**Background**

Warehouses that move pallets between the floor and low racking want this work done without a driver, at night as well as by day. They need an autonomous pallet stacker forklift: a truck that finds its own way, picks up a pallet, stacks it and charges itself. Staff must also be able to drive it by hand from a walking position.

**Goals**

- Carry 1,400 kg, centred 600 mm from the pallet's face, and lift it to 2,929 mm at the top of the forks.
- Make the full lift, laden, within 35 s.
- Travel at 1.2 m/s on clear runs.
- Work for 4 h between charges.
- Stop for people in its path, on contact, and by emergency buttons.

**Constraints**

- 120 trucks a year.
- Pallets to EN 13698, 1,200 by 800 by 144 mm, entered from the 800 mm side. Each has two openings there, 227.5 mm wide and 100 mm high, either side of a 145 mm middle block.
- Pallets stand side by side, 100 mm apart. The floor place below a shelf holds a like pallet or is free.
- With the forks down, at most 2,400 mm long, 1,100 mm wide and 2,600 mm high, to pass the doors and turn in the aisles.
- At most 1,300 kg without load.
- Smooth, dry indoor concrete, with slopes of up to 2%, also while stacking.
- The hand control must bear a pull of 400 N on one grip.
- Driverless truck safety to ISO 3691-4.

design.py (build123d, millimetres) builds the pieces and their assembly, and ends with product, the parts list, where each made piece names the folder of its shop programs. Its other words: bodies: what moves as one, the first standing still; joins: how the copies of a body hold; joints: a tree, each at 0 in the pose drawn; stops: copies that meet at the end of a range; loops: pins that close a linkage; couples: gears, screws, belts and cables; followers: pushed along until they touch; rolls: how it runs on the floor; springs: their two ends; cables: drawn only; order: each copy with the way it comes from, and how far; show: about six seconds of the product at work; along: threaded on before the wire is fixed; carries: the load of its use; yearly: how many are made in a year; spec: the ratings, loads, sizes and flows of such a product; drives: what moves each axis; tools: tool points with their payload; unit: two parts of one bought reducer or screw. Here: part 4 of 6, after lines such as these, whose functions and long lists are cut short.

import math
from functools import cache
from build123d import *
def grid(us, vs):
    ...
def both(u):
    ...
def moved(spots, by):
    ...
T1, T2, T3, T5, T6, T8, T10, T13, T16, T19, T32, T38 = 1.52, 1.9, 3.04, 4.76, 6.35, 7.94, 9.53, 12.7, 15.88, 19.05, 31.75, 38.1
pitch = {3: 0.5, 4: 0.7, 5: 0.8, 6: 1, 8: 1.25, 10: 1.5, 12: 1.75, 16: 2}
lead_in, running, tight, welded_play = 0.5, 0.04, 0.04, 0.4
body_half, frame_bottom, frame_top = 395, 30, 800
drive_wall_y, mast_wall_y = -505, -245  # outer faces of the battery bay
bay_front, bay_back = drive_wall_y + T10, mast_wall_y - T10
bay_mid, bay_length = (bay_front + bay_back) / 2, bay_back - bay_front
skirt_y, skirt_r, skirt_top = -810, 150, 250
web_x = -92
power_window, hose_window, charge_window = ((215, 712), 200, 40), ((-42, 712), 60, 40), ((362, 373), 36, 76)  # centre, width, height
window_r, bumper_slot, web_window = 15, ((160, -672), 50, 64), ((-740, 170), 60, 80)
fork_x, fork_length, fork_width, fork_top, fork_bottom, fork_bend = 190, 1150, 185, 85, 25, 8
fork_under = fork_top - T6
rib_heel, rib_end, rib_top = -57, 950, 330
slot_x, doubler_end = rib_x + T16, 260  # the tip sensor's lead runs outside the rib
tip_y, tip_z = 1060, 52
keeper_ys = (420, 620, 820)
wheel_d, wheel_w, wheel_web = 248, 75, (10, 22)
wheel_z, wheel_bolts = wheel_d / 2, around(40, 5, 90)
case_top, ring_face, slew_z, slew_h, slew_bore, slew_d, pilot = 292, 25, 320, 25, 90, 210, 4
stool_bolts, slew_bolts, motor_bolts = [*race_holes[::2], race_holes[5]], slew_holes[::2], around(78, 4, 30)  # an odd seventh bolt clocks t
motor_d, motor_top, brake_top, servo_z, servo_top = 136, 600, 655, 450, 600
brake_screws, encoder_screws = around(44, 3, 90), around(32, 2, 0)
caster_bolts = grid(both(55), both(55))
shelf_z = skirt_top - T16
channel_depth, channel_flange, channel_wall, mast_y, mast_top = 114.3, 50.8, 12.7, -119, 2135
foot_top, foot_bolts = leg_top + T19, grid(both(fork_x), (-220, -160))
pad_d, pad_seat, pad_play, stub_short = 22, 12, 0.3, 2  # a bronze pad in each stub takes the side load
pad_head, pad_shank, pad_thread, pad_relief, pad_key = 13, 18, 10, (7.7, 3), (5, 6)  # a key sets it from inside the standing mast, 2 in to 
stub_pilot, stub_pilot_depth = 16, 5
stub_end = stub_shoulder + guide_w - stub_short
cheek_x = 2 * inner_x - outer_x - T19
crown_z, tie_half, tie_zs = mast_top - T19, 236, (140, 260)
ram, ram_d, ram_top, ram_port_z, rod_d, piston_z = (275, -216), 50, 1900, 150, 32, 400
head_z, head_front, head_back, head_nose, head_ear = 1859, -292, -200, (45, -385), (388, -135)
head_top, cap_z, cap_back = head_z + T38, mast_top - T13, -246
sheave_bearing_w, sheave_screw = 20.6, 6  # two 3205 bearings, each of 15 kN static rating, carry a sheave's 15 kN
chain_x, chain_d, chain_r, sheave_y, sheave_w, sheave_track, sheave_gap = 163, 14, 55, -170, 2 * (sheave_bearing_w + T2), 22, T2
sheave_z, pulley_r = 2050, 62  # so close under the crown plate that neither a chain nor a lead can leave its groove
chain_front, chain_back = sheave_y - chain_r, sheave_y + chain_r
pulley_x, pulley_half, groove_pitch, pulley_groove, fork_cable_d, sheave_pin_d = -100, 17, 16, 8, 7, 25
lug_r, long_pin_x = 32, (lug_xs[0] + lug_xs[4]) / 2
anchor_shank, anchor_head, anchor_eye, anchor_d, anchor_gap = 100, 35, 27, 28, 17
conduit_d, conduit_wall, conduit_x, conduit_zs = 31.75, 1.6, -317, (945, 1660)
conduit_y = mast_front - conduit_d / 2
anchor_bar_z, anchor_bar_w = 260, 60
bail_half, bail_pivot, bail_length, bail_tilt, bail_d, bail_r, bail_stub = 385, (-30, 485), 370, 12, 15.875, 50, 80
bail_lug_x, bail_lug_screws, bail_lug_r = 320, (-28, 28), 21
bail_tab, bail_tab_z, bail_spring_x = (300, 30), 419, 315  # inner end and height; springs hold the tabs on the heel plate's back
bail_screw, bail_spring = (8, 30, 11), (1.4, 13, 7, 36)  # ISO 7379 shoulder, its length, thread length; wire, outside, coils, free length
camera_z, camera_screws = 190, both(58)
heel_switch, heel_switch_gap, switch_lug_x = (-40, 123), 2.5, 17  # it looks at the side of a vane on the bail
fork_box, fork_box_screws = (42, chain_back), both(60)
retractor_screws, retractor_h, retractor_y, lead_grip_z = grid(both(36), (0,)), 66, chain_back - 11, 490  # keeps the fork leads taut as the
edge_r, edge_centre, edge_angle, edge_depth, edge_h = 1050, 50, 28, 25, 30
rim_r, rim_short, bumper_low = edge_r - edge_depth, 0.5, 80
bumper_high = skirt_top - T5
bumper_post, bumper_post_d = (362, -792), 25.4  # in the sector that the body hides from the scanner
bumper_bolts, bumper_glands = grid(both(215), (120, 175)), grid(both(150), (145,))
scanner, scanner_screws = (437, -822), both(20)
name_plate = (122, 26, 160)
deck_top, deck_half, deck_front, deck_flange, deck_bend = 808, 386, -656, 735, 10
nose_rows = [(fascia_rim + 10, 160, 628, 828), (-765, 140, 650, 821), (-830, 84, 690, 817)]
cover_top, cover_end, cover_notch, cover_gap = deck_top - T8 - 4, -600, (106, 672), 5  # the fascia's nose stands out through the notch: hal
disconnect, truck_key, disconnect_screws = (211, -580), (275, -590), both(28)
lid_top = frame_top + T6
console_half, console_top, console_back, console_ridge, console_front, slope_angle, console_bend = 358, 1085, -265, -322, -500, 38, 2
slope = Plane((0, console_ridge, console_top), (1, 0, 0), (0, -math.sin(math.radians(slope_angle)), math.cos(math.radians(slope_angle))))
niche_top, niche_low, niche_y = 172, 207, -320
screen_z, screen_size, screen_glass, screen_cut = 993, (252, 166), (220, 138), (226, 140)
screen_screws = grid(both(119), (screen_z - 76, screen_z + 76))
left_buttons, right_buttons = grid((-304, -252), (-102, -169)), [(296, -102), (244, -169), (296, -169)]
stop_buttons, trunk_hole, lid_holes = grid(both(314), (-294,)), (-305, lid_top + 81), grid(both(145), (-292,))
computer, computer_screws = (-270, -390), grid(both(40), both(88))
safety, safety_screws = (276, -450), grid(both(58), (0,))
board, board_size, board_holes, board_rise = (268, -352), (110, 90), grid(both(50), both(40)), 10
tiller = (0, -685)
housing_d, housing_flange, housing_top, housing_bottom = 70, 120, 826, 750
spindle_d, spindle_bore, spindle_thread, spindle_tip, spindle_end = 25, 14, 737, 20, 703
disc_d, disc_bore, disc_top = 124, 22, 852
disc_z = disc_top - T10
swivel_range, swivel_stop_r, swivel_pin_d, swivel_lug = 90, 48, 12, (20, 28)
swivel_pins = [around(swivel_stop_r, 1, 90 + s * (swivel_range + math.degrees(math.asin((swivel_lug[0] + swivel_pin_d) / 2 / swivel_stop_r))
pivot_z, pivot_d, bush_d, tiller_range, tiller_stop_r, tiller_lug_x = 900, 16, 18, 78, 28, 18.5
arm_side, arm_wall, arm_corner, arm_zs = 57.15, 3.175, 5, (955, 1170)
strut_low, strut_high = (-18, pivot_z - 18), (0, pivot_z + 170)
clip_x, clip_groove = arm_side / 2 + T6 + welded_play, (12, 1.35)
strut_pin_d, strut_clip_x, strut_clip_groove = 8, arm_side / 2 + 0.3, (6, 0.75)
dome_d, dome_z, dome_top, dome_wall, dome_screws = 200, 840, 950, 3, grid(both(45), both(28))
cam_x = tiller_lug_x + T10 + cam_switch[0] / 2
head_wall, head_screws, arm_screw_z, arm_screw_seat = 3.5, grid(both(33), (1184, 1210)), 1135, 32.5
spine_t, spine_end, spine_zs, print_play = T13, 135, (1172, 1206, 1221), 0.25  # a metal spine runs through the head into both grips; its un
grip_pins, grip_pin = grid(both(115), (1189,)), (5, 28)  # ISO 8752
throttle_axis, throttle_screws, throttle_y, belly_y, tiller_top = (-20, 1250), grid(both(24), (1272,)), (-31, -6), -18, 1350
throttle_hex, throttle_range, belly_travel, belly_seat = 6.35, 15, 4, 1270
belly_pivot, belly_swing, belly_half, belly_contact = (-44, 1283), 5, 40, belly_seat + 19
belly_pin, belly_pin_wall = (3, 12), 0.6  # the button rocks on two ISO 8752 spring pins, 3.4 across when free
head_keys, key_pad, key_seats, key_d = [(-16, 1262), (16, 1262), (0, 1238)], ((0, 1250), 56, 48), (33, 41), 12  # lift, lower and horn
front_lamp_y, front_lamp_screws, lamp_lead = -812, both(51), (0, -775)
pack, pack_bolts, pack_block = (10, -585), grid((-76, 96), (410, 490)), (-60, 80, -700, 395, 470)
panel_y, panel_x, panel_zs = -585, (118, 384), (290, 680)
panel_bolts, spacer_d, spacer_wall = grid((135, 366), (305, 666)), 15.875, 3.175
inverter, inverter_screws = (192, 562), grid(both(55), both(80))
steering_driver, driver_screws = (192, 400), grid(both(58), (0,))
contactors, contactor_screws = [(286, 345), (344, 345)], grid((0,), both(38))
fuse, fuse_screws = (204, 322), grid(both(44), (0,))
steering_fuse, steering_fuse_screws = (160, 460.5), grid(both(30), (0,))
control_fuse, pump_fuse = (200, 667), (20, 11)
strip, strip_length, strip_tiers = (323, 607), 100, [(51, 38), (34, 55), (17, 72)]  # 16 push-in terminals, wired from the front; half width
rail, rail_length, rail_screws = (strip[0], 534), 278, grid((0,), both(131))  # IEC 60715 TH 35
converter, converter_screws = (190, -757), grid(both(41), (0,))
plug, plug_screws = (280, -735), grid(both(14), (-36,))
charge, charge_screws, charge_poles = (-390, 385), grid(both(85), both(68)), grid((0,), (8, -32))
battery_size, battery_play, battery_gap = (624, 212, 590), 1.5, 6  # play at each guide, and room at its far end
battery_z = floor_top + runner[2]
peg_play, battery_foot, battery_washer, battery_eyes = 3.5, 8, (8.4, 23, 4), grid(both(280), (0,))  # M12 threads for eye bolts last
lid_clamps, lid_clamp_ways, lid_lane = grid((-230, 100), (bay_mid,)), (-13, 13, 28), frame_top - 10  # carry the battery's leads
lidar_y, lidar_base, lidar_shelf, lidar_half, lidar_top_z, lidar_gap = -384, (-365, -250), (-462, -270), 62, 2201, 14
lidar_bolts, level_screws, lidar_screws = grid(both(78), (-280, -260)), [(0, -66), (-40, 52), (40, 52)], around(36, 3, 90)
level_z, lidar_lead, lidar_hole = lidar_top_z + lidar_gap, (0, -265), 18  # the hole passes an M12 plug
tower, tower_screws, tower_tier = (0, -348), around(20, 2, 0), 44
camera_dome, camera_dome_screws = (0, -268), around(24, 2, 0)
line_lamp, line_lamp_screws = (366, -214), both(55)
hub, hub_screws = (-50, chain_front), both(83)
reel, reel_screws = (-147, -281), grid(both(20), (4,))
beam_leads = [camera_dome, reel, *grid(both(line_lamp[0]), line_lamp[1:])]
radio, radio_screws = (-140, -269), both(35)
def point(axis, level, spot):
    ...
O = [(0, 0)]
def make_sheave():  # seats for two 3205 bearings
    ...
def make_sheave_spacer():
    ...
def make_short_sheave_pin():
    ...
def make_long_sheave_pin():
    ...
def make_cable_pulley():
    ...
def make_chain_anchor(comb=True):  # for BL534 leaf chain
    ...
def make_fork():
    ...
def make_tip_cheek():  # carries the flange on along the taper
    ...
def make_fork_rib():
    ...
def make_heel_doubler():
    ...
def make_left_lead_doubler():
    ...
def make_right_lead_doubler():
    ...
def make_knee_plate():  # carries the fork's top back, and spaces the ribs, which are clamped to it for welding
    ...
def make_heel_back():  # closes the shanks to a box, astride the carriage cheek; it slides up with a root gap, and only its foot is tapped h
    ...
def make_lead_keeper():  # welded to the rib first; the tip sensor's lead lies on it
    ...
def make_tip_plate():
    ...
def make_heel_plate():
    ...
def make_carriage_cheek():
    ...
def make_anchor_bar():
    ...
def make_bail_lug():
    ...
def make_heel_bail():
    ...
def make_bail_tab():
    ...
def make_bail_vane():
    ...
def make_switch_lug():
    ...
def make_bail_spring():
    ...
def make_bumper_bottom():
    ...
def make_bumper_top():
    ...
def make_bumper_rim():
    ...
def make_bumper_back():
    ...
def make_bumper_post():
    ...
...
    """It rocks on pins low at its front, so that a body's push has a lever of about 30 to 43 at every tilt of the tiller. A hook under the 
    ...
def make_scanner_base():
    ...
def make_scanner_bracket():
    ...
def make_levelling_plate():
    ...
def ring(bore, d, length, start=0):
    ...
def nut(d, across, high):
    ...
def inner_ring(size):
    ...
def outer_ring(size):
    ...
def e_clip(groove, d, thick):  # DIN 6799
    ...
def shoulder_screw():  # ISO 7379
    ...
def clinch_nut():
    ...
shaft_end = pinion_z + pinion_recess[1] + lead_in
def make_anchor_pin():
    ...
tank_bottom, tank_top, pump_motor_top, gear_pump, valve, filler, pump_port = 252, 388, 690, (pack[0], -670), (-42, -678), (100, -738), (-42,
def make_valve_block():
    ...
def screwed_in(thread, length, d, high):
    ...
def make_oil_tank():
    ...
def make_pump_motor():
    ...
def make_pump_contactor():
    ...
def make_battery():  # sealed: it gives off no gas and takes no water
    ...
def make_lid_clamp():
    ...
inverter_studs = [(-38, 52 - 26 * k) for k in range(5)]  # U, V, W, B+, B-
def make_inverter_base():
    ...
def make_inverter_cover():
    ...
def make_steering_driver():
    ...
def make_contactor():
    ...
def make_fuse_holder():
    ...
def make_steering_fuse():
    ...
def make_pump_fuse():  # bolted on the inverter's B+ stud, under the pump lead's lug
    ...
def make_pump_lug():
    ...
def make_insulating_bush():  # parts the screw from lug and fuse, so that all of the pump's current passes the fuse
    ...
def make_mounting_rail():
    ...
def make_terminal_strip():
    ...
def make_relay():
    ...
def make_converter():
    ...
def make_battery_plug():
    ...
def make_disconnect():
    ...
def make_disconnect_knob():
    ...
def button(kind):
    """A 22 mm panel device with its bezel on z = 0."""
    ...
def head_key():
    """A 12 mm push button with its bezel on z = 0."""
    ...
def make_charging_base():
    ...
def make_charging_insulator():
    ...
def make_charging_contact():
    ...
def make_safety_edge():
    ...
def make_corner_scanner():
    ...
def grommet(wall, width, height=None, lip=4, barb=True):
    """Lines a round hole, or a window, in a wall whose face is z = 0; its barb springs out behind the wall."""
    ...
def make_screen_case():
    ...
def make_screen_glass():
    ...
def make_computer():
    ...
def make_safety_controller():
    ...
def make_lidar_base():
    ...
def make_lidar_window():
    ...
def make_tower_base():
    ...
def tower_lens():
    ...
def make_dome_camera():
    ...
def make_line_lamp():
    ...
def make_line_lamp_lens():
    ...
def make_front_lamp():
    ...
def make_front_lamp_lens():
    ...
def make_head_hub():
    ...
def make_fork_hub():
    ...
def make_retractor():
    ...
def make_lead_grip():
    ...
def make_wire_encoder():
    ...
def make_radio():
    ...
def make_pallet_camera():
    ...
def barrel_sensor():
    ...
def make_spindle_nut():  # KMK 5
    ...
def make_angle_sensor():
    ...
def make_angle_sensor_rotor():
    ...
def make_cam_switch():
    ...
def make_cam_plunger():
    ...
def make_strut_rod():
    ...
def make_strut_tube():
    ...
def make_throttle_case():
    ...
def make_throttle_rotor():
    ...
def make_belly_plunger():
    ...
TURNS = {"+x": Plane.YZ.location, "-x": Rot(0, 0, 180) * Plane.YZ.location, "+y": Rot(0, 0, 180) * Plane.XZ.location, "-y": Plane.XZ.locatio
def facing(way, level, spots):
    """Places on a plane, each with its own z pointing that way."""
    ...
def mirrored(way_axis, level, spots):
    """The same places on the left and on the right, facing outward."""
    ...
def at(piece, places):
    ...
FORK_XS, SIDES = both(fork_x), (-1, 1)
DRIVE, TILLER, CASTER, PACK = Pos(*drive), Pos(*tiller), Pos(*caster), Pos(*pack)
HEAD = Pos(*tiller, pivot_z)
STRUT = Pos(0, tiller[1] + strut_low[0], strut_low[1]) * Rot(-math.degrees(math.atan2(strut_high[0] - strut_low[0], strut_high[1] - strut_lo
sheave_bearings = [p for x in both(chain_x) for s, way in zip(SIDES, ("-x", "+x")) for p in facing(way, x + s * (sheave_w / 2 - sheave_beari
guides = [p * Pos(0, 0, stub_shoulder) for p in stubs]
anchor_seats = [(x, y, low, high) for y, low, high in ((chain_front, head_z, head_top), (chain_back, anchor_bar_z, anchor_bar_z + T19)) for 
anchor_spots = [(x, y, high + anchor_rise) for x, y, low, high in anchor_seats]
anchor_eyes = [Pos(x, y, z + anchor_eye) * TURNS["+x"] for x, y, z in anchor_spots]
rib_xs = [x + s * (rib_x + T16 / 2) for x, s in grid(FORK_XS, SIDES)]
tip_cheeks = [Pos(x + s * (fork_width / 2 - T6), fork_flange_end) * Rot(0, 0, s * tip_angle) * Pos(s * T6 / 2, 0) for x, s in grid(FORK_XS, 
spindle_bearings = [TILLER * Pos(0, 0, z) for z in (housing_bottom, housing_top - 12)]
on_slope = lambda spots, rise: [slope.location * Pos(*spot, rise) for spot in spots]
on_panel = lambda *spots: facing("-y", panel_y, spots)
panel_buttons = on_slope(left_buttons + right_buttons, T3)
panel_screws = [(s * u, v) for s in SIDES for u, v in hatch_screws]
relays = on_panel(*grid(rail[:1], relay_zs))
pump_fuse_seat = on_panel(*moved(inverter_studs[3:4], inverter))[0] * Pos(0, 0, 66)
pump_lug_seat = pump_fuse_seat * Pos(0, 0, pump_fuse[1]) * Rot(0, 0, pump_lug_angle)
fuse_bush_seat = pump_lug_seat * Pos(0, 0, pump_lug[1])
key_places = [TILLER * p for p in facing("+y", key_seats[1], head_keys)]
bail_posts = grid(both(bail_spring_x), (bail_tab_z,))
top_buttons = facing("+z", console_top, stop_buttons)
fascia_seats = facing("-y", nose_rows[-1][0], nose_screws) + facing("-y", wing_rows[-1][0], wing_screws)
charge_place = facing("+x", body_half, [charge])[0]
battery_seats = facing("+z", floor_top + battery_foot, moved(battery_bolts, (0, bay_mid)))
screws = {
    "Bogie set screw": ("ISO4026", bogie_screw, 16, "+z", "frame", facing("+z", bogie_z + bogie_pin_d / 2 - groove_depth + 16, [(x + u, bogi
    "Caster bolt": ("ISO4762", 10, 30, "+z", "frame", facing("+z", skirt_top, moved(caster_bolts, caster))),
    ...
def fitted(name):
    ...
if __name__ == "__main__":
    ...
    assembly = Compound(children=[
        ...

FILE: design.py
        *at(inner_ring("guide"), guides),  # Guide roller inner
        *at(outer_ring("guide"), guides),  # Guide roller outer
        *at(make_sheave(), [Pos(x, sheave_y, sheave_z) * TURNS["+x"] for x in both(chain_x)]),  # Sheave
        *at(inner_ring("3205"), sheave_bearings),  # Sheave bearing inner
        *at(outer_ring("3205"), sheave_bearings),  # Sheave bearing outer
        *at(make_sheave_spacer(), [p * Pos(0, 0, z) for z in (-sheave_gap, sheave_bearing_w) for p in sheave_bearings]),  # Sheave spacer
        Pos(long_pin_x, sheave_y, sheave_z) * TURNS["+x"] * make_long_sheave_pin(),  # Long sheave pin-1
        Pos(chain_x, sheave_y, sheave_z) * TURNS["+x"] * make_short_sheave_pin(),  # Short sheave pin-1
        Pos(pulley_x, sheave_y, sheave_z) * TURNS["+x"] * make_cable_pulley(),  # Cable pulley-1
        *at(make_chain_anchor(), [Pos(spot) for spot in anchor_spots]),  # Chain anchor
        *at(make_anchor_pin(), anchor_eyes),  # Anchor pin
        *at(e_clip(5, 11, 0.7), [p * Pos(0, 0, -anchor_d / 2 - 0.92) for p in anchor_eyes]),  # Anchor clip
        *at(nut(16, 24, 8), [Pos(x, y, low - 14.8 - 8) for x, y, low, high in anchor_seats]),  # Anchor locknut
        *at(nut(16, 24, 14.8), [Pos(x, y, low - 14.8) for x, y, low, high in anchor_seats] + [Pos(x, y, high) for x, y, low, high in anchor_seats]),  # Anchor nut
        Location() * make_heel_plate(),  # Heel plate-1
        *at(make_fork(), [Pos(x, 0, 0) for x in FORK_XS]),  # Fork
        *at(make_fork_rib(), [Pos(x, 0, 0) for x in rib_xs]),  # Fork rib
        *at(make_knee_plate(), [Pos(x, 0, fork_under) for x in FORK_XS]),  # Knee plate
        *at(make_heel_back(), [Pos(x, rib_heel + T13 / 2) * Rot(0, 0, turn) for x, turn in zip(FORK_XS, (180, 0))]),  # Heel back
        *at(make_heel_doubler(), [Pos(x, 0, 0) for x in both(fork_x + slot_x + T13 / 2)]),  # Heel doubler
        Pos(slot_x + T13 / 2 - fork_x, 0, 0) * make_left_lead_doubler(),  # Left lead doubler-1
        Pos(fork_x - slot_x - T13 / 2, 0, 0) * make_right_lead_doubler(),  # Right lead doubler-1
        *at(make_tip_cheek(), tip_cheeks),  # Tip cheek
        *at(make_lead_keeper(), facing("+z", 0, grid(both(fork_x - slot_x - T6 / 2), keeper_ys))),  # Lead keeper
        *at(make_tip_plate(), [Pos(x, tip_y, 0) for x in FORK_XS]),  # Tip plate
        *at(make_carriage_cheek(), [Pos(x, 0, 0) for x in both(cheek_x + T19 / 2)]),  # Carriage cheek
        Pos(0, chain_back, anchor_bar_z) * make_anchor_bar(),  # Anchor bar-1
        *at(make_bail_lug(), [Pos(x, 0, bail_pivot[1]) for x in both(bail_lug_x)]),  # Bail lug
        Pos(0, *bail_pivot) * Rot(bail_tilt, 0, 0) * make_heel_bail(),  # Heel bail-1
        *at(make_bail_tab(), [Pos(0, -T13 - T6 / 2, bail_tab_z) * Rot(0, 0, turn) for turn in (180, 0)]),  # Bail tab
        Location() * make_bail_vane(),  # Bail vane-1
        Pos(switch_lug_x, 0, 0) * make_switch_lug(),  # Switch lug-1
        *at(make_bail_spring(), facing("-y", -T13 - T6, bail_posts)),  # Bail spring
        *at(shoulder_screw(), facing("-y", -T13, bail_posts)),  # Bail screw
        *at(barrel_sensor(), facing("-y", tip_y + 20, grid(FORK_XS, (tip_z,)))),  # Tip sensor
        *at(barrel_sensor(), facing("+x", T5 / 2 + heel_switch_gap, [heel_switch])),  # Heel switch
        *at(nut(18, 24, 4), facing("-y", tip_y, grid(FORK_XS, (tip_z,))) + facing("+x", switch_lug_x + T6, [heel_switch])),  # Sensor nut
        *at(make_pallet_camera(), facing("-y", -T13, [(0, camera_z)])),  # Pallet camera
        Pos(*fork_box, anchor_bar_z + T19) * make_fork_hub(),  # Fork hub-1
        Pos(pulley_x, chain_back, anchor_bar_z + T19) * make_retractor(),  # Retractor-1
        Pos(pulley_x, chain_back, lead_grip_z) * make_lead_grip(),  # Lead grip-1
        Pos(0, 0, bumper_low) * make_bumper_bottom(),  # Bumper bottom-1
        Pos(0, 0, bumper_high) * make_bumper_top(),  # Bumper top-1
        Location() * make_bumper_back(),  # Bumper back-1
        *at(make_bumper_rim(), [Pos(0, edge_centre, z) for z in (bumper_low + T5, skirt_top - edge_h)]),  # Bumper rim
        *at(make_bumper_post(), [Pos(x, bumper_post[1], bumper_low + T5) for x in both(bumper_post[0])]),  # Bumper post
        *at(make_safety_edge(), [Pos(0, edge_centre, z) for z in (bumper_low, skirt_top - edge_h)]),  # Safety edge
        *at(make_corner_scanner(), [Pos(x, scanner[1], bumper_high) for x in both(scanner[0])]),  # Corner scanner
        *at(ring(8.4, 16, 1.6), facing("-y", skirt_y - T6, bumper_bolts)),  # Bumper washer
        *at(grommet(T13, *web_window[1:]), facing("+x", web_x + T13, web_window[:1])),  # Web grommet
        *at(grommet(T16, *bumper_slot[1:], lip=2), facing("+z", skirt_top, bumper_slot[:1])),  # Shelf grommet
        *at(grommet(T8, 12, lip=2), facing("+z", deck_top, [lamp_lead])),  # Deck grommet
        *at(grommet(12, conduit_d - 2 * conduit_wall, lip=1.5, barb=False), [p for way, z in zip(("-z", "+z"), conduit_zs) for p in facing(way, z, [(conduit_x, conduit_y)])]),  # Conduit grommet
        *at(grommet(T38 - 2, 14, lip=2, barb=False), facing("+z", head_top, beam_leads)),  # Beam grommet
        *at(grommet(T6 + T8, 24), facing("-y", skirt_y - T6, bumper_glands)),  # Bumper grommet
        *at(grommet(T10, *power_window[1:]), facing("+y", bay_front, power_window[:1])),  # Power grommet
        *at(grommet(T10, *charge_window[1:]), facing("+y", bay_front, charge_window[:1])),  # Charging grommet
        *at(grommet(T10, *hose_window[1:]), facing("+y", bay_front, hose_window[:1]) + facing("+y", mast_wall_y, hose_window[:1])),  # Hose grommet
        *at(grommet(T6, 44, lip=2), facing("+z", lid_top, lid_holes)),  # Lid grommet
        *at(grommet(T2, 20), facing("+y", console_back, [trunk_hole])),  # Trunk grommet
        *at(grommet(T6 + T13, lidar_hole, lip=2), facing("+z", mast_top + T6, [lidar_lead])),  # Lidar grommet
        Pos(0, skirt_y - T6, name_plate[2]) * make_name_plate(),  # Name plate-1
        Location() * make_valve_block(),  # Valve block-1
        Location() * make_oil_tank(),  # Oil tank-1
        PACK * make_pump_motor(),  # Pump motor-1
        PACK * make_pump_contactor(),  # Pump contactor-1
        Pos(*valve, pack_block[4]) * screwed_in(20, 16, 34, 66),  # Lowering valve-1
        Pos(*filler, tank_top) * screwed_in(24, 11, 36, 22),  # Filler cap-1
        Pos(0, panel_y, 0) * make_drive_panel(),  # Drive panel-1
        *at(make_panel_spacer(), facing("+y", panel_y + T6, panel_bolts)),  # Panel spacer
        *at(make_inverter_base(), on_panel(inverter)),  # Inverter base
        *at(make_inverter_cover(), on_panel(inverter)),  # Inverter cover
        *at(make_steering_driver(), on_panel(steering_driver)),  # Steering driver
        *at(make_contactor(), on_panel(*contactors)),  # Contactor
        *at(make_fuse_holder(), on_panel(fuse)),  # Main fuse
        *at(make_steering_fuse(), on_panel(steering_fuse)),  # Steering fuse
        *at(make_steering_fuse(), on_panel(control_fuse)),  # Control fuse
        pump_fuse_seat * make_pump_fuse(),  # Pump fuse-1
        pump_lug_seat * make_pump_lug(),  # Pump lug-1
        fuse_bush_seat * make_insulating_bush(),  # Insulating bush-1
        *at(make_mounting_rail(), on_panel(rail)),  # Mounting rail
        *at(make_terminal_strip(), on_panel(strip)),  # Terminal strip
        *at(make_relay(), relays[:7]),  # Relay
        relays[7] * make_relay(),  # Key relay-1
        relays[8] * make_relay(),  # Sense relay-1
        Pos(*converter, skirt_top) * make_converter(),  # Converter-1
        Pos(*plug, skirt_top) * make_battery_plug(),  # Battery plug-1
        Pos(0, bay_mid, battery_z) * make_battery(),  # Battery-1
        *at(ring(*battery_washer), battery_seats),  # Battery washer
        charge_place * make_charging_base(),  # Charging base-1
        charge_place * make_charging_insulator(),  # Charging insulator-1
        *at(make_charging_contact(), [charge_place * Pos(spot) for spot in charge_poles]),  # Charging contact
        *at(nut(8, 13, 6.8), [charge_place * Pos(*spot, -6.8) for spot in charge_poles]),  # Contact nut
        Location() * make_deck(),  # Deck-1
        Location() * make_fascia(),  # Fascia-1
        Location() * make_drive_cover(),  # Drive cover-1
        *at(make_cover_top(), [Pos(0, 0, cover_top) * Rot(0, 180, 0), Pos(0, 0, cover_top - T2)]),  # Cover top
        *at(ring(6.4, 12, 1.6), fascia_seats),  # Fascia washer
        Pos(0, nose_rows[-1][0], 782) * make_nose_plate(),  # Nose plate-1
        Pos(*disconnect, deck_top) * make_disconnect(),  # Disconnect-1
        Pos(*disconnect, deck_top) * make_disconnect_knob(),  # Disconnect knob-1
        Pos(0, 0, frame_top) * make_battery_lid(),  # Battery lid-1
        *at(make_lid_clamp(), facing("+z", frame_top, lid_clamps)),  # Lid clamp
        Location() * make_console_shell(),  # Console shell-1
        Location() * make_console_back(),  # Console back-1
        Location() * make_left_console_side(),  # Left console side-1
        Location() * make_right_console_side(),  # Right console side-1
        Location() * make_console_niche(),  # Console niche-1
        *at(clinch_nut(), facing("+y", niche_y + T2, screen_screws)),  # Clinch nut
        *at(clinch_nut(), [p * TURNS["-z"] for p in on_slope(panel_screws, -T2)]),  # Panel nut
        slope.location * make_left_switch_panel(),  # Left switch panel-1
        slope.location * make_right_switch_panel(),  # Right switch panel-1
        panel_buttons[0] * button("push"),  # Start button-1
        panel_buttons[2] * button("push"),  # Reset button-1
        *at(button("push"), [panel_buttons[1], panel_buttons[3]]),  # Pause button
        *at(button("key"), [panel_buttons[4], Pos(*truck_key, deck_top)]),  # Key switch
        *at(button("selector"), panel_buttons[5:]),  # Selector switch
        *at(button("stop"), top_buttons),  # Stop button
        *at(ring(22, 29, 6, -6), on_slope(left_buttons + right_buttons, 0) + facing("+z", console_top - T2, stop_buttons) + [Pos(*truck_key, deck_top - T8)]),  # Button nut
        *at(make_screen_case(), facing("-y", niche_y, [(0, screen_z)])),  # Screen case
        *at(make_screen_glass(), facing("-y", niche_y, [(0, screen_z)])),  # Screen glass
        Pos(*computer, lid_top) * make_computer(),  # Computer-1
        Pos(*safety, lid_top) * make_safety_controller(),  # Safety controller-1
        Pos(*board, lid_top + board_rise) * make_can_board(),  # CAN board-1
        *at(ring(3.2, 6, board_rise), facing("+z", lid_top, moved(board_holes, board))),  # Board spacer
        TILLER * Pos(0, 0, deck_top) * make_tiller_housing(),  # Tiller housing-1
        TILLER * Pos(0, 0, housing_top) * make_lamp_bracket(),  # Lamp bracket-1
        Pos(0, front_lamp_y, housing_top + T3) * make_front_lamp(),  # Front lamp-1
        Pos(0, front_lamp_y, housing_top + T3) * make_front_lamp_lens(),  # Front lamp lens-1
        *at(inner_ring("6005"), spindle_bearings),  # Spindle bearing inner
        *at(outer_ring("6005"), spindle_bearings),  # Spindle bearing outer
        TILLER * Pos(0, 0, disc_top) * make_tiller_spindle(),  # Tiller spindle-1
        TILLER * Pos(0, 0, disc_z) * make_tiller_disc(),  # Tiller disc-1
        TILLER * Pos(0, 0, disc_z) * make_swivel_lug(),  # Swivel lug-1
        *at(ring(0, swivel_pin_d, 32), facing("+z", deck_top + 1, moved(swivel_pins, tiller))),  # Swivel stop pin
        TILLER * Pos(0, 0, housing_bottom) * make_spindle_nut(),  # Spindle nut-1
        TILLER * Pos(0, 0, housing_bottom) * make_angle_sensor(),  # Angle sensor-1
        TILLER * Pos(0, 0, housing_bottom) * make_angle_sensor_rotor(),  # Angle sensor rotor-1
        *at(make_tiller_lug(), [HEAD * Pos(x, 0, 0) for x in both(tiller_lug_x + T10 / 2)]),  # Tiller lug
        *at(ring(pivot_d, bush_d + 0.02, 9.5), [HEAD * p for p in mirrored("x", tiller_lug_x, O)]),  # Pivot bush
        *at(ring(0, 10, 16), [HEAD * p for p in mirrored("x", tiller_lug_x + lead_in, [(tiller_stop_r, 0)])]),  # Tiller stop pin
        *at(make_cam_switch(), [HEAD * Pos(x, 0, 0) for x in both(cam_x)]),  # Cam switch
        *at(make_cam_plunger(), [HEAD * Pos(x, 0, 0) for x in both(cam_x)]),  # Cam plunger
        *at(grommet(8, spindle_bore, lip=2, barb=False), [p for way, z in (("-z", spindle_end), ("+z", disc_top)) for p in facing(way, z, [tiller])]),  # Spindle grommet
        TILLER * Pos(0, 0, dome_z) * make_tiller_dome(),  # Tiller dome-1
        TILLER * Pos(-27.5, *strut_low) * TURNS["+x"] * ring(0, strut_pin_d, 55),  # Strut pin-1
        TILLER * Pos(0, *strut_high) * TURNS["+x"] * make_strut_axle(),  # Strut axle-1
        *at(e_clip(6, 12, 0.7), [TILLER * p for p in mirrored("x", strut_clip_x + 0.02, [strut_high])]),  # Strut clip
        STRUT * make_strut_rod(),  # Strut rod-1
        STRUT * make_strut_tube(),  # Strut tube-1
        TILLER * Pos(0, 0, arm_zs[0]) * make_tiller_arm(),  # Tiller arm-1
        *at(make_tiller_cheek(), [HEAD * Pos(x, 0, 0) for x in both((arm_side + T6) / 2)]),  # Tiller cheek
        HEAD * TURNS["+x"] * make_pivot_pin(),  # Pivot pin-1
        *at(e_clip(12, 23, 1.3), [HEAD * p for p in mirrored("x", clip_x + 0.02, O)]),  # Pivot clip
        HEAD * make_head_front(),  # Head front-1
        HEAD * make_head_back(),  # Head back-1
        *at(make_grip(), [HEAD * Rot(0, 0, 180), HEAD]),  # Grip
        TILLER * make_grip_spine(),  # Grip spine-1
        *at(ring(grip_pin[0] - 2, *grip_pin), facing("+y", tiller[1] - grip_pin[1] / 2, grip_pins)),  # Grip pin
        *at(ring(5, 6, 8, -8), facing("+y", tiller[1] - spine_t / 2, head_screws)),  # Head insert
        *at(ring(4, 5, 5, -5), facing("+y", tiller[1] + throttle_y[0], throttle_screws)),  # Throttle insert
        HEAD * make_throttle_case(),  # Throttle case-1
        TILLER * Pos(0, *throttle_axis) * make_throttle_rotor(),  # Throttle rotor-1
        TILLER * Pos(0, belly_y, belly_seat) * make_belly_plunger(),  # Belly plunger-1
        TILLER * Pos(0, *throttle_axis) * make_throttle_shaft(),  # Throttle shaft-1
        TILLER * Pos(0, *throttle_axis) * make_left_butterfly(),  # Left butterfly-1
        TILLER * Pos(0, *throttle_axis) * make_right_butterfly(),  # Right butterfly-1
        *at(nut(5, 8, 4.7), facing("-y", tiller[1] - arm_screw_seat, [(0, arm_screw_z)])),  # Arm nut
        HEAD * make_belly_button(),  # Belly button-1
        *at(ring(belly_pin[0] - 2 * belly_pin_wall, *belly_pin), [TILLER * p for p in mirrored("x", belly_half - belly_pin[1], [belly_pivot])]),  # Belly pin
        *at(head_key(), key_places),  # Tiller key
        *at(ring(key_d, 16, 4, key_seats[0] - key_seats[1] - 4), key_places),  # Tiller key nut
        Pos(0, 0, mast_top) * make_scanner_base(),  # Scanner base-1
        Pos(0, 0, mast_top + T6) * make_scanner_bracket(),  # Scanner bracket-1
        *at(nut(6, 10, 5.2), [p for z in (level_z - 5.2, lidar_top_z, lidar_top_z - T5 - 5.2) for p in facing("+z", z, moved(level_screws, (0, lidar_y)))]),  # Levelling nut
        Pos(0, lidar_y, level_z) * make_levelling_plate(),  # Levelling plate-1
        Pos(0, lidar_y, level_z + T5) * make_lidar_base(),  # Lidar base-1
        Pos(0, lidar_y, level_z + T5) * make_lidar_window(),  # Lidar window-1
        Pos(*tower, head_top) * make_tower_base(),  # Tower base-1
        Pos(*tower, head_top + tower_tier) * tower_lens(),  # Green tower lamp-1
        Pos(*tower, head_top + 2 * tower_tier) * tower_lens(),  # Amber tower lamp-1
        Pos(*tower, head_top + 3 * tower_tier) * tower_lens(),  # Red tower lamp-1
        Pos(*camera_dome, head_z) * make_dome_camera(),  # Dome camera-1
        *at(make_line_lamp(), [Pos(x, line_lamp[1], head_z) for x in both(line_lamp[0])]),  # Line lamp
        *at(make_line_lamp_lens(), [Pos(x, line_lamp[1], head_z) for x in both(line_lamp[0])]),  # Line lamp lens
        Pos(*hub, head_top) * make_head_hub(),  # Head hub-1
        Pos(*reel, head_z) * make_wire_encoder(),  # Wire encoder-1
        Pos(*radio, cap_z) * make_radio(),  # Radio-1
        *fitted("Bogie set screw"),  # Bogie set screw
        *fitted("Caster bolt"),  # Caster bolt
        *fitted("Wheel bolt"),  # Wheel bolt
        *fitted("Stool bolt"),  # Stool bolt
        *fitted("Stop ring screw"),  # Stop ring screw
        *fitted("Slewing bolt"),  # Slewing bolt
        *fitted("Gearhead bolt"),  # Gearhead bolt
        *fitted("Pinion screw"),  # Pinion screw
        *fitted("Home switch screw"),  # Home switch screw
        *fitted("Motor bolt"),  # Motor bolt
        *fitted("Brake screw"),  # Brake screw
        *fitted("Encoder screw"),  # Encoder screw
        *fitted("Drive plate bolt"),  # Drive plate bolt

        *fitted("Front guard screw"),  # Front guard screw
        *fitted("Side guard screw"),  # Side guard screw
        *fitted("Loop bracket screw"),  # Loop bracket screw
        *fitted("Loop clamp screw"),  # Loop clamp screw
        *fitted("Foot bolt"),  # Foot bolt
        *fitted("Left mast bolt"),  # Left mast bolt
        *fitted("Right mast bolt"),  # Right mast bolt
        *fitted("Ram foot screw"),  # Ram foot screw
        *fitted("Ram head screw"),  # Ram head screw
        *fitted("Tee screw"),  # Tee screw
        *fitted("Carriage stop screw"),  # Carriage stop screw
        *fitted("Mast pad screw"),  # Mast pad screw
        *fitted("Carriage pad screw"),  # Carriage pad screw
        *fitted("Sheave set screw"),  # Sheave set screw
        *fitted("Wire clip screw"),  # Wire clip screw
        *fitted("Bail lug screw"),  # Bail lug screw
        *fitted("Camera screw"),  # Camera screw
        *fitted("Fork hub screw"),  # Fork hub screw
        *fitted("Bumper bolt"),  # Bumper bolt
        *fitted("Corner scanner screw"),  # Corner scanner screw
        *fitted("Pack bolt"),  # Pack bolt
        *fitted("Panel bolt"),  # Panel bolt
        *fitted("Inverter screw"),  # Inverter screw
        *fitted("Pump fuse screw"),  # Pump fuse screw
        *fitted("Device screw"),  # Device screw
        *fitted("Rail screw"),  # Rail screw
        *fitted("Shelf screw"),  # Shelf screw
        *fitted("Charging plate screw"),  # Charging plate screw
        *fitted("Runner screw"),  # Runner screw
        *fitted("Battery bolt"),  # Battery bolt
        *fitted("Door screw"),  # Door screw
        *fitted("Lid clamp screw"),  # Lid clamp screw
        *fitted("Switch panel screw"),  # Switch panel screw
        *fitted("Deck bolt"),  # Deck bolt
        *fitted("Fascia screw"),  # Fascia screw
        *fitted("Left cover screw"),  # Left cover screw
        *fitted("Right cover screw"),  # Right cover screw
        *fitted("Mast guard screw"),  # Mast guard screw
        *fitted("Disconnect screw"),  # Disconnect screw
        *fitted("Lid screw"),  # Lid screw
        *fitted("Controller screw"),  # Controller screw
        *fitted("Board screw"),  # Board screw
        *fitted("Screen screw"),  # Screen screw
        *fitted("Housing bolt"),  # Housing bolt
        *fitted("Front lamp screw"),  # Front lamp screw
        *fitted("Sensor screw"),  # Sensor screw
        *fitted("Collar screw"),  # Collar screw
        *fitted("Dome screw"),  # Dome screw
        *fitted("Left cam screw"),  # Left cam screw
        *fitted("Right cam screw"),  # Right cam screw
        *fitted("Head screw"),  # Head screw
        *fitted("Left butterfly screw"),  # Left butterfly screw
        *fitted("Right butterfly screw"),  # Right butterfly screw
        *fitted("Arm bolt"),  # Arm bolt
        *fitted("Throttle screw"),  # Throttle screw
        *fitted("Scanner base bolt"),  # Scanner base bolt
        *fitted("Levelling screw"),  # Levelling screw
        *fitted("Lidar screw"),  # Lidar screw
        *fitted("Tower screw"),  # Tower screw
        *fitted("Beam screw"),  # Beam screw
        *fitted("Head hub screw"),  # Head hub screw
        *fitted("Radio screw"),  # Radio screw
    ])

# ---------------------------------------------------------------- parts list

S355, S235, DC01, C45, ALU = "structural steel S355", "mild steel S235", "steel DC01", "steel C45", "aluminium 6061-T6"
BLACK, DARK, GREY, STEEL, ZINC = "#17181b paint", "#1c1d20 plastic", "#a9abae paint", "steel", "zinc steel"
RED, BLUE = "#d2281e plastic", "#2a46ff plastic"
parts = {}


def made(name, on, material=S355, finish=BLACK, **more):
    parts[name] = on, {"folder": name.lower().replace(" ", "_"), "material": material, "finish": finish, **more}


def bought(name, on, what, finish=None, grams=None, material=None, threads=None):
    parts[name] = on, {"bought": what, **{k: v for k, v in dict(finish=finish, grams=grams, material=material, threads=threads).items() if v}}


def tapped(axis, spots, d, start, end, fine=None, male=False):
    return [{"male": male, "d": d, "pitch": fine or pitch[d], "from": point(axis, start, spot), "to": point(axis, end, spot)} for spot in spots]


FRAME, UNIT, MAST, CARRIAGE, BASE, ARM = ["frame"], ["drive unit"], ["inner mast"], ["carriage"], ["tiller base"], ["tiller"]
BOGIES, ROLLERS, GUIDES = ["left bogie", "right bogie"], [f"load roller {k}" for k in (1, 2, 3, 4)], [f"guide roller {k}" for k in range(1, 9)]
SHEAVES, CASTER_WHEELS = ["left sheave", "right sheave"], ["caster wheel 1", "caster wheel 2"]
each_of = lambda bodies, count: [body for body in bodies for _ in range(count)]

for name in ("Left side plate", "Right side plate", "Drive bulkhead", "Mast bulkhead", "Battery floor", "Centre web", "Drive seat", "Shelf", "Drive plate", "Mast foot", "Head beam", "Head cap", "Battery lid", "Scanner base"):
    made(name, FRAME)
for name in ("Skirt", "Deck", "Conduit", "Loop bracket", "Bumper bottom", "Bumper top", "Bumper back", "Scanner bracket", "Lamp bracket"):
    made(name, FRAME, S235)
for name in ("Console shell", "Console back", "Left console side", "Right console side", "Console niche"):
    made(name, FRAME, DC01, "#191c26 paint")
for name in ("Leg", "Outer upright", "Mast seat", "Head face"):
    made(name, 2 * FRAME)
for name in ("Left inner upright", "Right inner upright", "Crown plate", "Inner tie"):
    made(name, MAST)
made("Cross bar", 2 * FRAME, S235)
made("Battery stop", FRAME, S235)
made("Jack pad", 2 * FRAME)
made("Battery runner", 2 * FRAME, "HDPE", DARK)
made("Battery door", FRAME)
made("Leg cheek", 4 * FRAME)
made("Fork rest", 4 * FRAME, S235)
made("Mast shim", 2 * FRAME, DC01, ZINC)
made("Gear guard", FRAME, DC01)
made("Stop ring", UNIT)
made("Bogie pin", 2 * FRAME, "alloy steel 42CrMo4", "blackened steel")
made("Rocker", each_of(BOGIES, 2), finish=ZINC)
made("Roller axle", each_of(BOGIES, 2), C45, "blackened steel")
made("Roller spacer", each_of(BOGIES, 4), DC01, ZINC)
made("Caster shim", FRAME, DC01, ZINC)
made("Ring gear", UNIT, "alloy steel 42CrMo4", "blackened steel")
made("Steering pinion", ["steering pinion"], "alloy steel 42CrMo4", "blackened steel")
made("Motor stool", UNIT, ALU, BLACK)
made("Number sign", FRAME, "aluminium 5052-H32", "#c8323c paint")
made("Wire clip", MAST, S235, ZINC)
made("Sheave lug", 5 * MAST)
made("Crown gusset", 2 * MAST)
made("Roller stub", 4 * MAST + 4 * CARRIAGE, threads=tapped("z", O, pad_thread, 1 - stub_pilot_depth, stub_end - pad_seat))
made("Side pad", 4 * MAST + 4 * CARRIAGE, "phosphor bronze", "bronze", threads=tapped("z", O, pad_thread, -pad_shank, -pad_relief[1], male=True))
made("Sheave", SHEAVES, "alloy steel 42CrMo4", "blackened steel")
made("Sheave spacer", 8 * MAST, DC01, ZINC)
made("Long sheave pin", MAST, "alloy steel 42CrMo4", "blackened steel")
made("Short sheave pin", MAST, "alloy steel 42CrMo4", "blackened steel")
made("Cable pulley", ["cable pulley"], "acetal (POM)", DARK)
made("Chain anchor", 2 * FRAME + 2 * CARRIAGE, "alloy steel 42CrMo4", "blackened steel")
made("Heel plate", CARRIAGE)
made("Fork", 2 * CARRIAGE)
made("Knee plate", 2 * CARRIAGE)
made("Heel back", 2 * CARRIAGE)
made("Heel doubler", 2 * CARRIAGE)
made("Left lead doubler", CARRIAGE)
made("Right lead doubler", CARRIAGE)
made("Tip cheek", 4 * CARRIAGE)
made("Switch lug", CARRIAGE, S235)
made("Lead keeper", 6 * CARRIAGE, S235)
made("Fork rib", 4 * CARRIAGE)
made("Tip plate", 2 * CARRIAGE)
made("Carriage cheek", 2 * CARRIAGE)
made("Anchor bar", CARRIAGE)
made("Bail lug", 2 * CARRIAGE)
made("Heel bail", ["heel bail"], S235)
made("Bail tab", 2 * ["heel bail"], S235)
made("Bail vane", ["heel bail"], S235)
made("Bail spring", 2 * CARRIAGE, "stainless spring steel 301", "stainless steel")
made("Bumper rim", 2 * FRAME, S235)
made("Bumper post", 2 * FRAME, S235)
made("Name plate", FRAME, "aluminium 5052-H32", "aluminium")
made("Nose plate", FRAME, "aluminium 5052-H32", "aluminium")
made("Drive panel", FRAME, "aluminium 5052-H32")
made("Panel spacer", 4 * FRAME, S235, ZINC)
made("Fascia", FRAME, "ABS", "#2b2f36 plastic")
made("Drive cover", FRAME, DC01)
made("Cover top", 2 * FRAME, DC01)
made("Guard lug", 4 * FRAME)
made("Mast guard", FRAME, "polycarbonate", "#dfe6ea plastic")
made("Left switch panel", FRAME, "aluminium 5052-H32", "#dcdce4 paint")
made("Right switch panel", FRAME, "aluminium 5052-H32", "#dcdce4 paint")
made("CAN board", FRAME, "FR4", "green")
made("Tiller housing", FRAME, ALU, BLACK)
made("Tiller spindle", BASE, finish="blackened steel")
made("Tiller disc", BASE, finish="blackened steel")
made("Swivel lug", BASE, finish="blackened steel")
made("Tiller lug", 2 * BASE, finish="blackened steel")
made("Tiller dome", BASE, "ASA", DARK)
made("Tiller arm", ARM, S235)
made("Tiller cheek", 2 * ARM)
made("Pivot pin", ARM, C45, "blackened steel")
made("Strut axle", ARM, C45, "blackened steel")
made("Head front", ARM, "PA12", DARK)
made("Head back", ARM, "PA12", DARK)
made("Grip", 2 * ARM, "PA12", DARK)
made("Grip spine", ARM, ALU, "aluminium")
made("Throttle shaft", ["throttle"], "stainless steel 303", "stainless steel")
made("Left butterfly", ["throttle"], "PA12", "#77797c plastic")
made("Right butterfly", ["throttle"], "PA12", "#77797c plastic")
made("Belly button", ["belly button"], "PA12", "#e8463c plastic")
made("Levelling plate", FRAME, "aluminium 5052-H32", "aluminium")

ROLLER, CASTER_UNIT, WHEEL = "polyurethane load roller 80 x 70", "sprung twin-wheel swivel castor 115 x 50, 600 kg", "polyurethane drive wheel 248 x 75"
GEARBOX, MOTOR, BRAKE = "helical-bevel wheel gearbox 24.06:1", "AC traction motor 24 V 1.5 kW 7.1 N m with thermistor", "spring-applied brake 24 V 16 N m with steel friction flange"
SERVO_UNIT, SLEW = "servo motor 24 V 750 W with absolute encoder and planetary gearbox 40:1", "sealed crossed roller bearing RU148, 90 x 210 x 25"
RAM, PACK_UNIT, GUIDE = "single-acting hydraulic cylinder 40/32 x 1422, 20 MPa", "hydraulic power pack 24 V 3 kW, 7.5 l/min, 16 MPa, with thermal switch and a contactor with mirror contact", "sealed mast guide bearing 35 x 88.4 x 28"
INVERTER, CHARGER, SCREEN = "AC traction inverter 24 V 250 A, CAN, with safe torque off", "charging contact plate 24 V 100 A", "touch screen 10.1 inch 24 V 8 W"
LIDAR, TOWER, THROTTLE = "navigation lidar 24 V 10 W", "signal tower 24 V 5 W with buzzer", "tiller control unit 24 V, CAN, with Hall throttle, two-channel belly switch and three key inputs"
LINE_LAMP, FRONT_LAMP, STRUT_UNIT = "blue LED line lamp 24 V 10 W", "blue LED spot lamp 24 V 10 W", "gas spring 8/19, 400 N"
RANGE_SENSOR = "photoelectric sensor M18 24 V with settable background suppression"
SHEAVE_BEARING = "sealed double-row ball bearing 3205-2RS, 25 x 52 x 20.6"
CAM_SWITCH, CAM_PLUNGERS = "sealed roller-plunger limit switch 24 V, with positive opening after 1.5 mm", ["left cam plunger", "right cam plunger"]
DISCONNECT, ANGLE = "emergency disconnect switch 250 A", "hollow-shaft absolute angle encoder 24 V, CAN"
button_thread = tapped("z", O, 22, 0, -24, 1, True)

bought("Roller hub", ROLLERS, ROLLER, STEEL, 780, "steel")
bought("Roller tyre", ROLLERS, ROLLER, "#7a2a20 rubber", 170, "polyurethane")
bought("Roller bearing inner", each_of(BOGIES, 4), "BEARING 6204")
bought("Roller bearing outer", each_of(ROLLERS, 2), "BEARING 6204")
bought("Caster plate", FRAME, CASTER_UNIT, BLACK, 2600, "steel", tapped("z", caster_bolts, 10, shelf_z - T2, shelf_z - T2 - 14))
bought("Caster fork", ["caster"], CASTER_UNIT, BLACK, 3900, "steel")
bought("Caster wheel", CASTER_WHEELS, CASTER_UNIT, "#7a2a20 rubber", 1500, "polyurethane")
bought("Stop post", 2 * FRAME, "ISO2338 20x40")
bought("Loop clamp", FRAME, "cable clamp, 5 ways", DARK, 35, "PA6")
bought("Slewing outer ring", FRAME, SLEW, STEEL, 2900, "steel")
bought("Slewing inner ring", UNIT, SLEW, STEEL, 2000, "steel")
bought("Gear case", UNIT, GEARBOX, BLACK, 12000, "cast iron", tapped("z", stool_bolts, 8, case_top, 278))
bought("Wheel shaft", ["drive wheel"], GEARBOX, STEEL, 3400, "steel", tapped("x", wheel_bolts, 10, wheel_web[1], wheel_web[1] + 14))
bought("Bevel shaft", ["bevel shaft"], GEARBOX, STEEL, 1300, "steel")
bought("Motor pinion", ["traction rotor"], GEARBOX, STEEL, 250, "steel")
bought("Input bearing", UNIT, GEARBOX, STEEL, 150, "steel")
bought("Ring dowel", 2 * UNIT, "slotted spring pin 8 x 24, ISO 8752", "blackened steel", 5.6, "spring steel")
bought("Stop ring pin", UNIT, "ISO2338 6x16")
bought("Home switch", FRAME, "fail-safe flat inductive sensor 24 V, range 4 mm", DARK, 20)
bought("Wheel shaft bearing", 2 * UNIT, GEARBOX, STEEL, 220, "steel")
bought("Wheel shaft seal", UNIT, GEARBOX, "black rubber", 20, "rubber NBR")
bought("Bevel shaft bearing", 2 * UNIT, GEARBOX, STEEL, 80, "steel")
bought("Drive rim", ["drive wheel"], WHEEL, BLACK, 5600, "cast iron")
bought("Drive tyre", ["drive wheel"], WHEEL, "#7a2a20 rubber", 1500, "polyurethane")
bought("Traction motor case", UNIT, MOTOR, GREY, 3200, "aluminium", tapped("z", brake_screws, 6, motor_top, motor_top - 14))
bought("Traction stator", UNIT, MOTOR, "copper", 8000, "steel")
bought("Traction rotor", ["traction rotor"], MOTOR, STEEL, 4200, "steel")
bought("Traction motor bearing", 2 * UNIT, MOTOR, STEEL, 70, "steel")
bought("Motor key", ["traction rotor"], "parallel key DIN 6885 A 6 x 6 x 28", STEEL, 8, "steel")
bought("Brake flange", UNIT, BRAKE, STEEL, 280, "steel")
bought("Brake disc", ["traction rotor"], BRAKE, "#4a4036 plastic", 90)
bought("Brake armature", UNIT, BRAKE, ZINC, 430, "steel")
bought("Brake magnet", UNIT, BRAKE, ZINC, 1700, "steel", tapped("z", encoder_screws, 4, brake_top, brake_top - 11))
bought("Motor encoder", UNIT, "two-channel safety encoder, sine and cosine, 24 V", DARK, 90)
bought("Gearhead case", FRAME, SERVO_UNIT, "aluminium", 1500, "steel")
bought("Gearhead carrier", ["steering pinion"], SERVO_UNIT, STEEL, 1100, "steel", tapped("z", O, 6, shaft_end, shaft_end + 16))
bought("Servo case", FRAME, SERVO_UNIT, "#5c6268 paint", 900, "aluminium")
bought("Servo stator", FRAME, SERVO_UNIT, "copper", 1500, "steel")
bought("Servo rotor", ["steering rotor"], SERVO_UNIT, STEEL, 800, "steel")
bought("Pinion key", ["steering pinion"], "parallel key DIN 6885 A 6 x 6 x 32", STEEL, 9, "steel")
bought("Pinion washer", ["steering pinion"], "hardened shaft end washer 6.6 x 25 x 3", STEEL, 11, "steel")
bought("Ram barrel", 2 * FRAME, RAM, BLACK, 12000, "steel", tapped("z", O, 12, 0, 26) + tapped("x", [(0, ram_port_z - foot_top)], 16.66, -ram_d / 2, -11, 1.337))
bought("Ram rod", 2 * MAST, RAM, "chrome", 10900, "steel", tapped("z", O, 12, crown_z - piston_z, crown_z - piston_z - 26))
bought("Burst valve", 2 * FRAME, "hose burst valve G3/8", ZINC, 140, "steel", tapped("z", O, 16.66, 0, -12, 1.337, True))
bought("Hose tee", FRAME, "hydraulic tee block G3/8", ZINC, 620, "steel")
bought("Guide roller inner", 4 * MAST + 4 * CARRIAGE, GUIDE, STEEL, 330, "steel")
bought("Guide roller outer", GUIDES, GUIDE, STEEL, 760, "steel")
bought("Sheave bearing inner", 4 * MAST, SHEAVE_BEARING, STEEL, 70, "steel")
bought("Sheave bearing outer", each_of(SHEAVES, 2), SHEAVE_BEARING, STEEL, 110, "steel")
bought("Anchor pin", 2 * FRAME + 2 * CARRIAGE, "hardened connecting pin for BL534 leaf chain, 5.94 x 31", STEEL, 8, "steel")
bought("Anchor clip", 2 * FRAME + 2 * CARRIAGE, "DIN6799 5")
bought("Anchor locknut", 2 * FRAME + 2 * CARRIAGE, "ISO4035 M16")
bought("Anchor nut", 2 * (2 * FRAME + 2 * CARRIAGE), "ISO4032 M16")
bought("Tip sensor", 2 * CARRIAGE, RANGE_SENSOR, "nickel", 50, "brass", tapped("z", O, 18, 0, 42, 1, True))
bought("Heel switch", CARRIAGE, "inductive sensor M18 24 V, range 5 mm", "nickel", 50, "brass", tapped("z", O, 18, 0, 42, 1, True))
bought("Sensor nut", 3 * CARRIAGE, "sensor locknut M18 x 1", "nickel", 7, "brass", tapped("z", O, 18, 0, 4, 1))
bought("Pallet camera", CARRIAGE, "3D camera 24 V 6 W", DARK, 250)
bought("Fork hub", CARRIAGE, "sensor input module, 4 ports, 24 V 2 W", DARK, 240)
bought("Retractor", CARRIAGE, "spring retractor 40 N, 500 mm of wire", DARK, 220)
bought("Lead grip", CARRIAGE, "twin cable clamp 2 x 7 for a retractor's wire", DARK, 20, "PA6")
bought("Bail screw", 2 * CARRIAGE, "shoulder screw ISO 7379 8 x 30, M6", "blackened steel", 19, "steel", tapped("z", O, 6, 0, -bail_screw[2], male=True))
bought("Safety edge", 2 * FRAME, "safety contact edge 25 x 30 with 8k2 resistor", "#222326 rubber", 700, "rubber EPDM")
bought("Corner scanner", 2 * FRAME, "safety laser scanner 24 V 4 W", DARK, 350, None, tapped("z", grid(scanner_screws, (0,)), 5, 0, -12))
bought("Bumper washer", 4 * FRAME, "ISO7089 M8")
bought("Bumper grommet", 2 * FRAME, "cable grommet 24", "#8b8d90 rubber", 4, "rubber EPDM")
for name, count, size, grams in (("Power", 1, "200 x 40", 18), ("Charging", 1, "36 x 76", 8), ("Hose", 2, "60 x 40", 7), ("Lid", 2, "44", 3), ("Trunk", 1, "20", 2), ("Lidar", 1, "18, slit", 3),
                                 ("Web", 1, "60 x 80", 9), ("Shelf", 1, "50 x 64", 8), ("Deck", 1, "12", 1), ("Conduit", 2, "28.5", 3), ("Beam", 4, "14", 2)):
    bought(name + " grommet", count * FRAME, "cable grommet " + size, "black rubber", grams, "rubber EPDM")
bought("Valve block", FRAME, PACK_UNIT, "#d6d5cc paint", 7700, "aluminium", tapped("z", [valve], 20, pack_block[4], pack_block[4] - 20, 1.5))
bought("Oil tank", FRAME, PACK_UNIT, "#dde4ea plastic", 4700, "HDPE", tapped("z", [filler], 24, tank_top, tank_top - 12, 1.5))  # with its oil
bought("Pump motor", FRAME, PACK_UNIT, BLACK, 11500, "steel")
bought("Pump contactor", FRAME, PACK_UNIT, ZINC, 500)
bought("Lowering valve", FRAME, "proportional cartridge valve M20 x 1.5, 24 V 20 W", ZINC, 400, "steel", tapped("z", O, 20, 0, -16, 1.5, True))
bought("Filler cap", FRAME, "breather cap M24 x 1.5", DARK, 20, "PA6", tapped("z", O, 24, 0, -11, 1.5, True))
bought("Inverter base", FRAME, INVERTER, "aluminium", 900, "aluminium", tapped("z", inverter_studs[3:4], 8, 66, 52))
bought("Inverter cover", FRAME, INVERTER, DARK, 800)
bought("Steering driver", FRAME, "servo driver 24 V 70 A, CAN, with safe torque off", DARK, 650)
bought("Contactor", 2 * FRAME, "DC contactor 24 V 250 A with mirror contact", "#3a3d42 plastic", 550)
bought("Main fuse", FRAME, "slow fuse 250 A in its holder", "#c9c9c4 plastic", 140)
bought("Steering fuse", FRAME, "fuse 60 A in its holder", DARK, 45)
bought("Control fuse", FRAME, "fuse 15 A in its holder", DARK, 45)
bought("Pump fuse", FRAME, "bolt-on terminal fuse 150 A, 58 V", "#c9c9c4 plastic", 15)
bought("Pump lug", FRAME, "tinned ring cable lug for 50 mm2, hole 10.5", STEEL, 18, "copper")
bought("Insulating bush", FRAME, "glass-epoxy insulating shoulder bush 8.2 x 10 x 11, collar 18 x 5", "#b5b06a plastic", 2.5, "FR4")
bought("Mounting rail", FRAME, "mounting rail TH 35 x 7.5", ZINC, 100, "steel")
bought("Terminal strip", FRAME, "three-tier push-in terminal strip, 48 ways, with a 1 to 15 A fuse for each branch", "#9b9da3 plastic", 420)
bought("Relay", 7 * FRAME, "force-guided relay 24 V 6 A on its socket", "#8a8d96 plastic", 60)
bought("Key relay", FRAME, "power relay 24 V 16 A, for inrush, on its socket", "#8a8d96 plastic", 60)
bought("Sense relay", FRAME, "signal relay with a coil for 18 to 32 V, on its socket", "#8a8d96 plastic", 60)
bought("Converter", FRAME, "isolated DC converter 24 V to 24 V 300 W", "#b9bab8 paint", 1100, "aluminium")
bought("Battery plug", FRAME, "battery connector pair 24 V 250 A", "#6e1c22 plastic", 330)
bought("Battery", FRAME, "sealed lithium iron phosphate traction battery 24 V 210 Ah with BMS and thermistors, CAN, in a 190 kg steel tray", "#2c2e33 paint", 190000, None,
       tapped("z", battery_eyes, 12, battery_size[2] + 3, battery_size[2] - 20))
bought("Battery washer", 2 * FRAME, "hardened clamping washer DIN 6340, 8.4 x 23 x 4", ZINC, 11, "steel")
bought("Lid clamp", 2 * FRAME, "cable clamp, 3 ways", DARK, 20, "PA6")
bought("Charging base", FRAME, CHARGER, DARK, 300)
bought("Charging insulator", FRAME, CHARGER, "#e6e2da plastic", 280)
bought("Charging contact", 2 * FRAME, CHARGER, "copper", 280, "copper", tapped("z", O, 8, 0, -22, male=True))
bought("Contact nut", 2 * FRAME, "ISO4032 M8")
bought("Disconnect", FRAME, DISCONNECT, DARK, 480, None, tapped("z", grid((0,), disconnect_screws), 5, -T8, -T8 - 12) + tapped("z", O, 12, 2, 18, male=True))
bought("Disconnect knob", FRAME, "mushroom knob 64, M12", RED, 45, None, tapped("z", O, 12, 6, 22))
bought("Fascia washer", 4 * FRAME, "ISO7089 M6")
bought("Clinch nut", 4 * FRAME, "CLINCH M4")
bought("Panel nut", 8 * FRAME, "CLINCH M4")
bought("Start button", FRAME, "green push button 22 mm 24 V", "#22b8a0 plastic", 30, None, button_thread)
bought("Reset button", FRAME, "white push button 22 mm 24 V", "#f2f2f2 plastic", 30, None, button_thread)
bought("Pause button", 2 * FRAME, "red push button 22 mm 24 V", "#9c2438 plastic", 30, None, button_thread)
bought("Key switch", 2 * FRAME, "key switch 22 mm 24 V", "#55585e plastic", 55, None, button_thread)
bought("Selector switch", 2 * FRAME, "selector switch 22 mm 24 V", "#55585e plastic", 35, None, button_thread)
bought("Stop button", 2 * FRAME, "emergency stop button 22 mm, two channels", RED, 55, None, button_thread)
bought("Button nut", 10 * FRAME, "knurled ring nut M22 x 1", DARK, 3, None, tapped("z", O, 22, 0, -6, 1))
bought("Screen case", FRAME, SCREEN, "#15182a plastic", 1000)
bought("Screen glass", FRAME, SCREEN, "#c4dcee plastic", 150)
bought("Computer", FRAME, "fanless vehicle computer 24 V 25 W, 2 CAN, 4 Ethernet", "aluminium", 1400, "aluminium")
bought("Safety controller", FRAME, "two-channel safety controller with speed monitor and monitored reset input 24 V 5 W", "#e5c21a plastic", 480)
bought("Board spacer", 4 * FRAME, "nylon spacer 3.2 x 6 x 10", "white plastic", 0.3, "PA6")
bought("Front lamp", FRAME, FRONT_LAMP, DARK, 300, "aluminium", tapped("z", grid(front_lamp_screws, (0,)), 5, 0, 10))
bought("Front lamp lens", FRAME, FRONT_LAMP, BLUE, 45)
bought("Spindle bearing inner", 2 * BASE, "BEARING 6005")
bought("Spindle bearing outer", 2 * FRAME, "BEARING 6005")
bought("Spindle nut", BASE, "self-locking locknut KMK 5, M25 x 1.5", STEEL, 30, "steel", tapped("z", O, spindle_d, 0, -9, 1.5))
bought("Angle sensor", FRAME, ANGLE, DARK, 170)
bought("Angle sensor rotor", BASE, ANGLE, "aluminium", 20, "aluminium", tapped("x", [(0, -41)], 4, 15, spindle_tip / 2))
bought("Pivot bush", 2 * BASE, "wrapped bronze bush 16 x 18 x 9.5", "bronze", 4, "bronze")
bought("Swivel stop pin", 2 * FRAME, "hardened dowel ISO 8734 12 x 32", STEEL, 28, "steel")
bought("Tiller stop pin", 2 * BASE, "ISO2338 10x16")
bought("Cam switch", 2 * BASE, CAM_SWITCH, DARK, 12)
bought("Cam plunger", CAM_PLUNGERS, CAM_SWITCH, STEEL, 2)
bought("Spindle grommet", 2 * BASE, "cable grommet 14", "black rubber", 1, "rubber EPDM")
bought("Strut pin", BASE, "ISO2338 8x55")
bought("Strut clip", 2 * ARM, "DIN6799 6")
bought("Strut rod", ["strut rod"], STRUT_UNIT, "chrome", 80, "steel")
bought("Strut tube", ["strut tube"], STRUT_UNIT, BLACK, 130, "steel")
bought("Pivot clip", 2 * ARM, "DIN6799 12")
bought("Arm nut", ARM, "ISO4032 M5")
bought("Head insert", 4 * ARM, "INSERT M5x8")
bought("Throttle insert", 2 * ARM, "INSERT M4x5")
bought("Throttle case", ARM, THROTTLE, DARK, 90)
bought("Throttle rotor", ["throttle"], THROTTLE, DARK, 10)
bought("Belly plunger", ["belly plunger"], THROTTLE, DARK, 4)
bought("Belly pin", 2 * ARM, "slotted spring pin 3 x 12, ISO 8752", STEEL, 0.4, "spring steel")
bought("Grip pin", 2 * ARM, "slotted spring pin 5 x 28, ISO 8752", "blackened steel", 2.6, "spring steel")
bought("Tiller key", 3 * ARM, "sealed push button 12 mm 24 V, momentary", "#77797c plastic", 6, None, tapped("z", O, key_d, 0, -16, 0.75, True))
bought("Tiller key nut", 3 * ARM, "knurled ring nut M12 x 0.75", DARK, 1, None, tapped("z", O, key_d, key_seats[0] - key_seats[1], key_seats[0] - key_seats[1] - 4, 0.75))
bought("Levelling nut", 9 * FRAME, "ISO4032 M6")
bought("Lidar base", FRAME, LIDAR, "#d8dade paint", 450, "aluminium", tapped("z", lidar_screws, 5, 0, 10))
bought("Lidar window", FRAME, LIDAR, "#10241f plastic", 550)
bought("Tower base", FRAME, TOWER, DARK, 140, None, tapped("z", tower_screws, 5, 0, 14))
bought("Green tower lamp", FRAME, TOWER, "#2fd6a0 plastic", 60)
bought("Amber tower lamp", FRAME, TOWER, "#a8732c plastic", 60)
bought("Red tower lamp", FRAME, TOWER, "#8c2026 plastic", 60)
bought("Dome camera", FRAME, "obstacle camera 24 V 5 W", DARK, 420, None, tapped("z", camera_dome_screws, 5, 0, -13))
bought("Line lamp", 2 * FRAME, LINE_LAMP, DARK, 240, "aluminium", tapped("z", grid((0,), line_lamp_screws), 5, 0, -14))
bought("Line lamp lens", 2 * FRAME, LINE_LAMP, BLUE, 90)
bought("Head hub", FRAME, "CANopen field module with eight 0.5 A outputs and Ethernet switch, M23 and M12 sockets and two strain-relief glands, 24 V 3 W", DARK, 420)
bought("Wire encoder", FRAME, "draw-wire encoder 2 m, 24 V, CANopen Safety", "#cfd1d6 paint", 450, "aluminium", tapped("z", reel_screws, 5, 0, -14))
bought("Radio", FRAME, "wireless client 24 V 5 W", DARK, 330, None, tapped("z", grid(radio_screws, (0,)), 5, 0, -10))
for name, (standard, d, length, way, body, places) in screws.items():
    bought(name, len(places) * [body], f"{standard} M{d}x{length}")


def copies(*names):
    """Every copy of the pieces named; a name with a number is that copy."""
    return [copy for name in names for copy in ([f"{name}-{k + 1}" for k in range(len(parts[name][0]))] if name in parts else [name])]


def some(name, *numbers):
    return [f"{name}-{k}" for k in numbers]


bodies = {"frame": []}
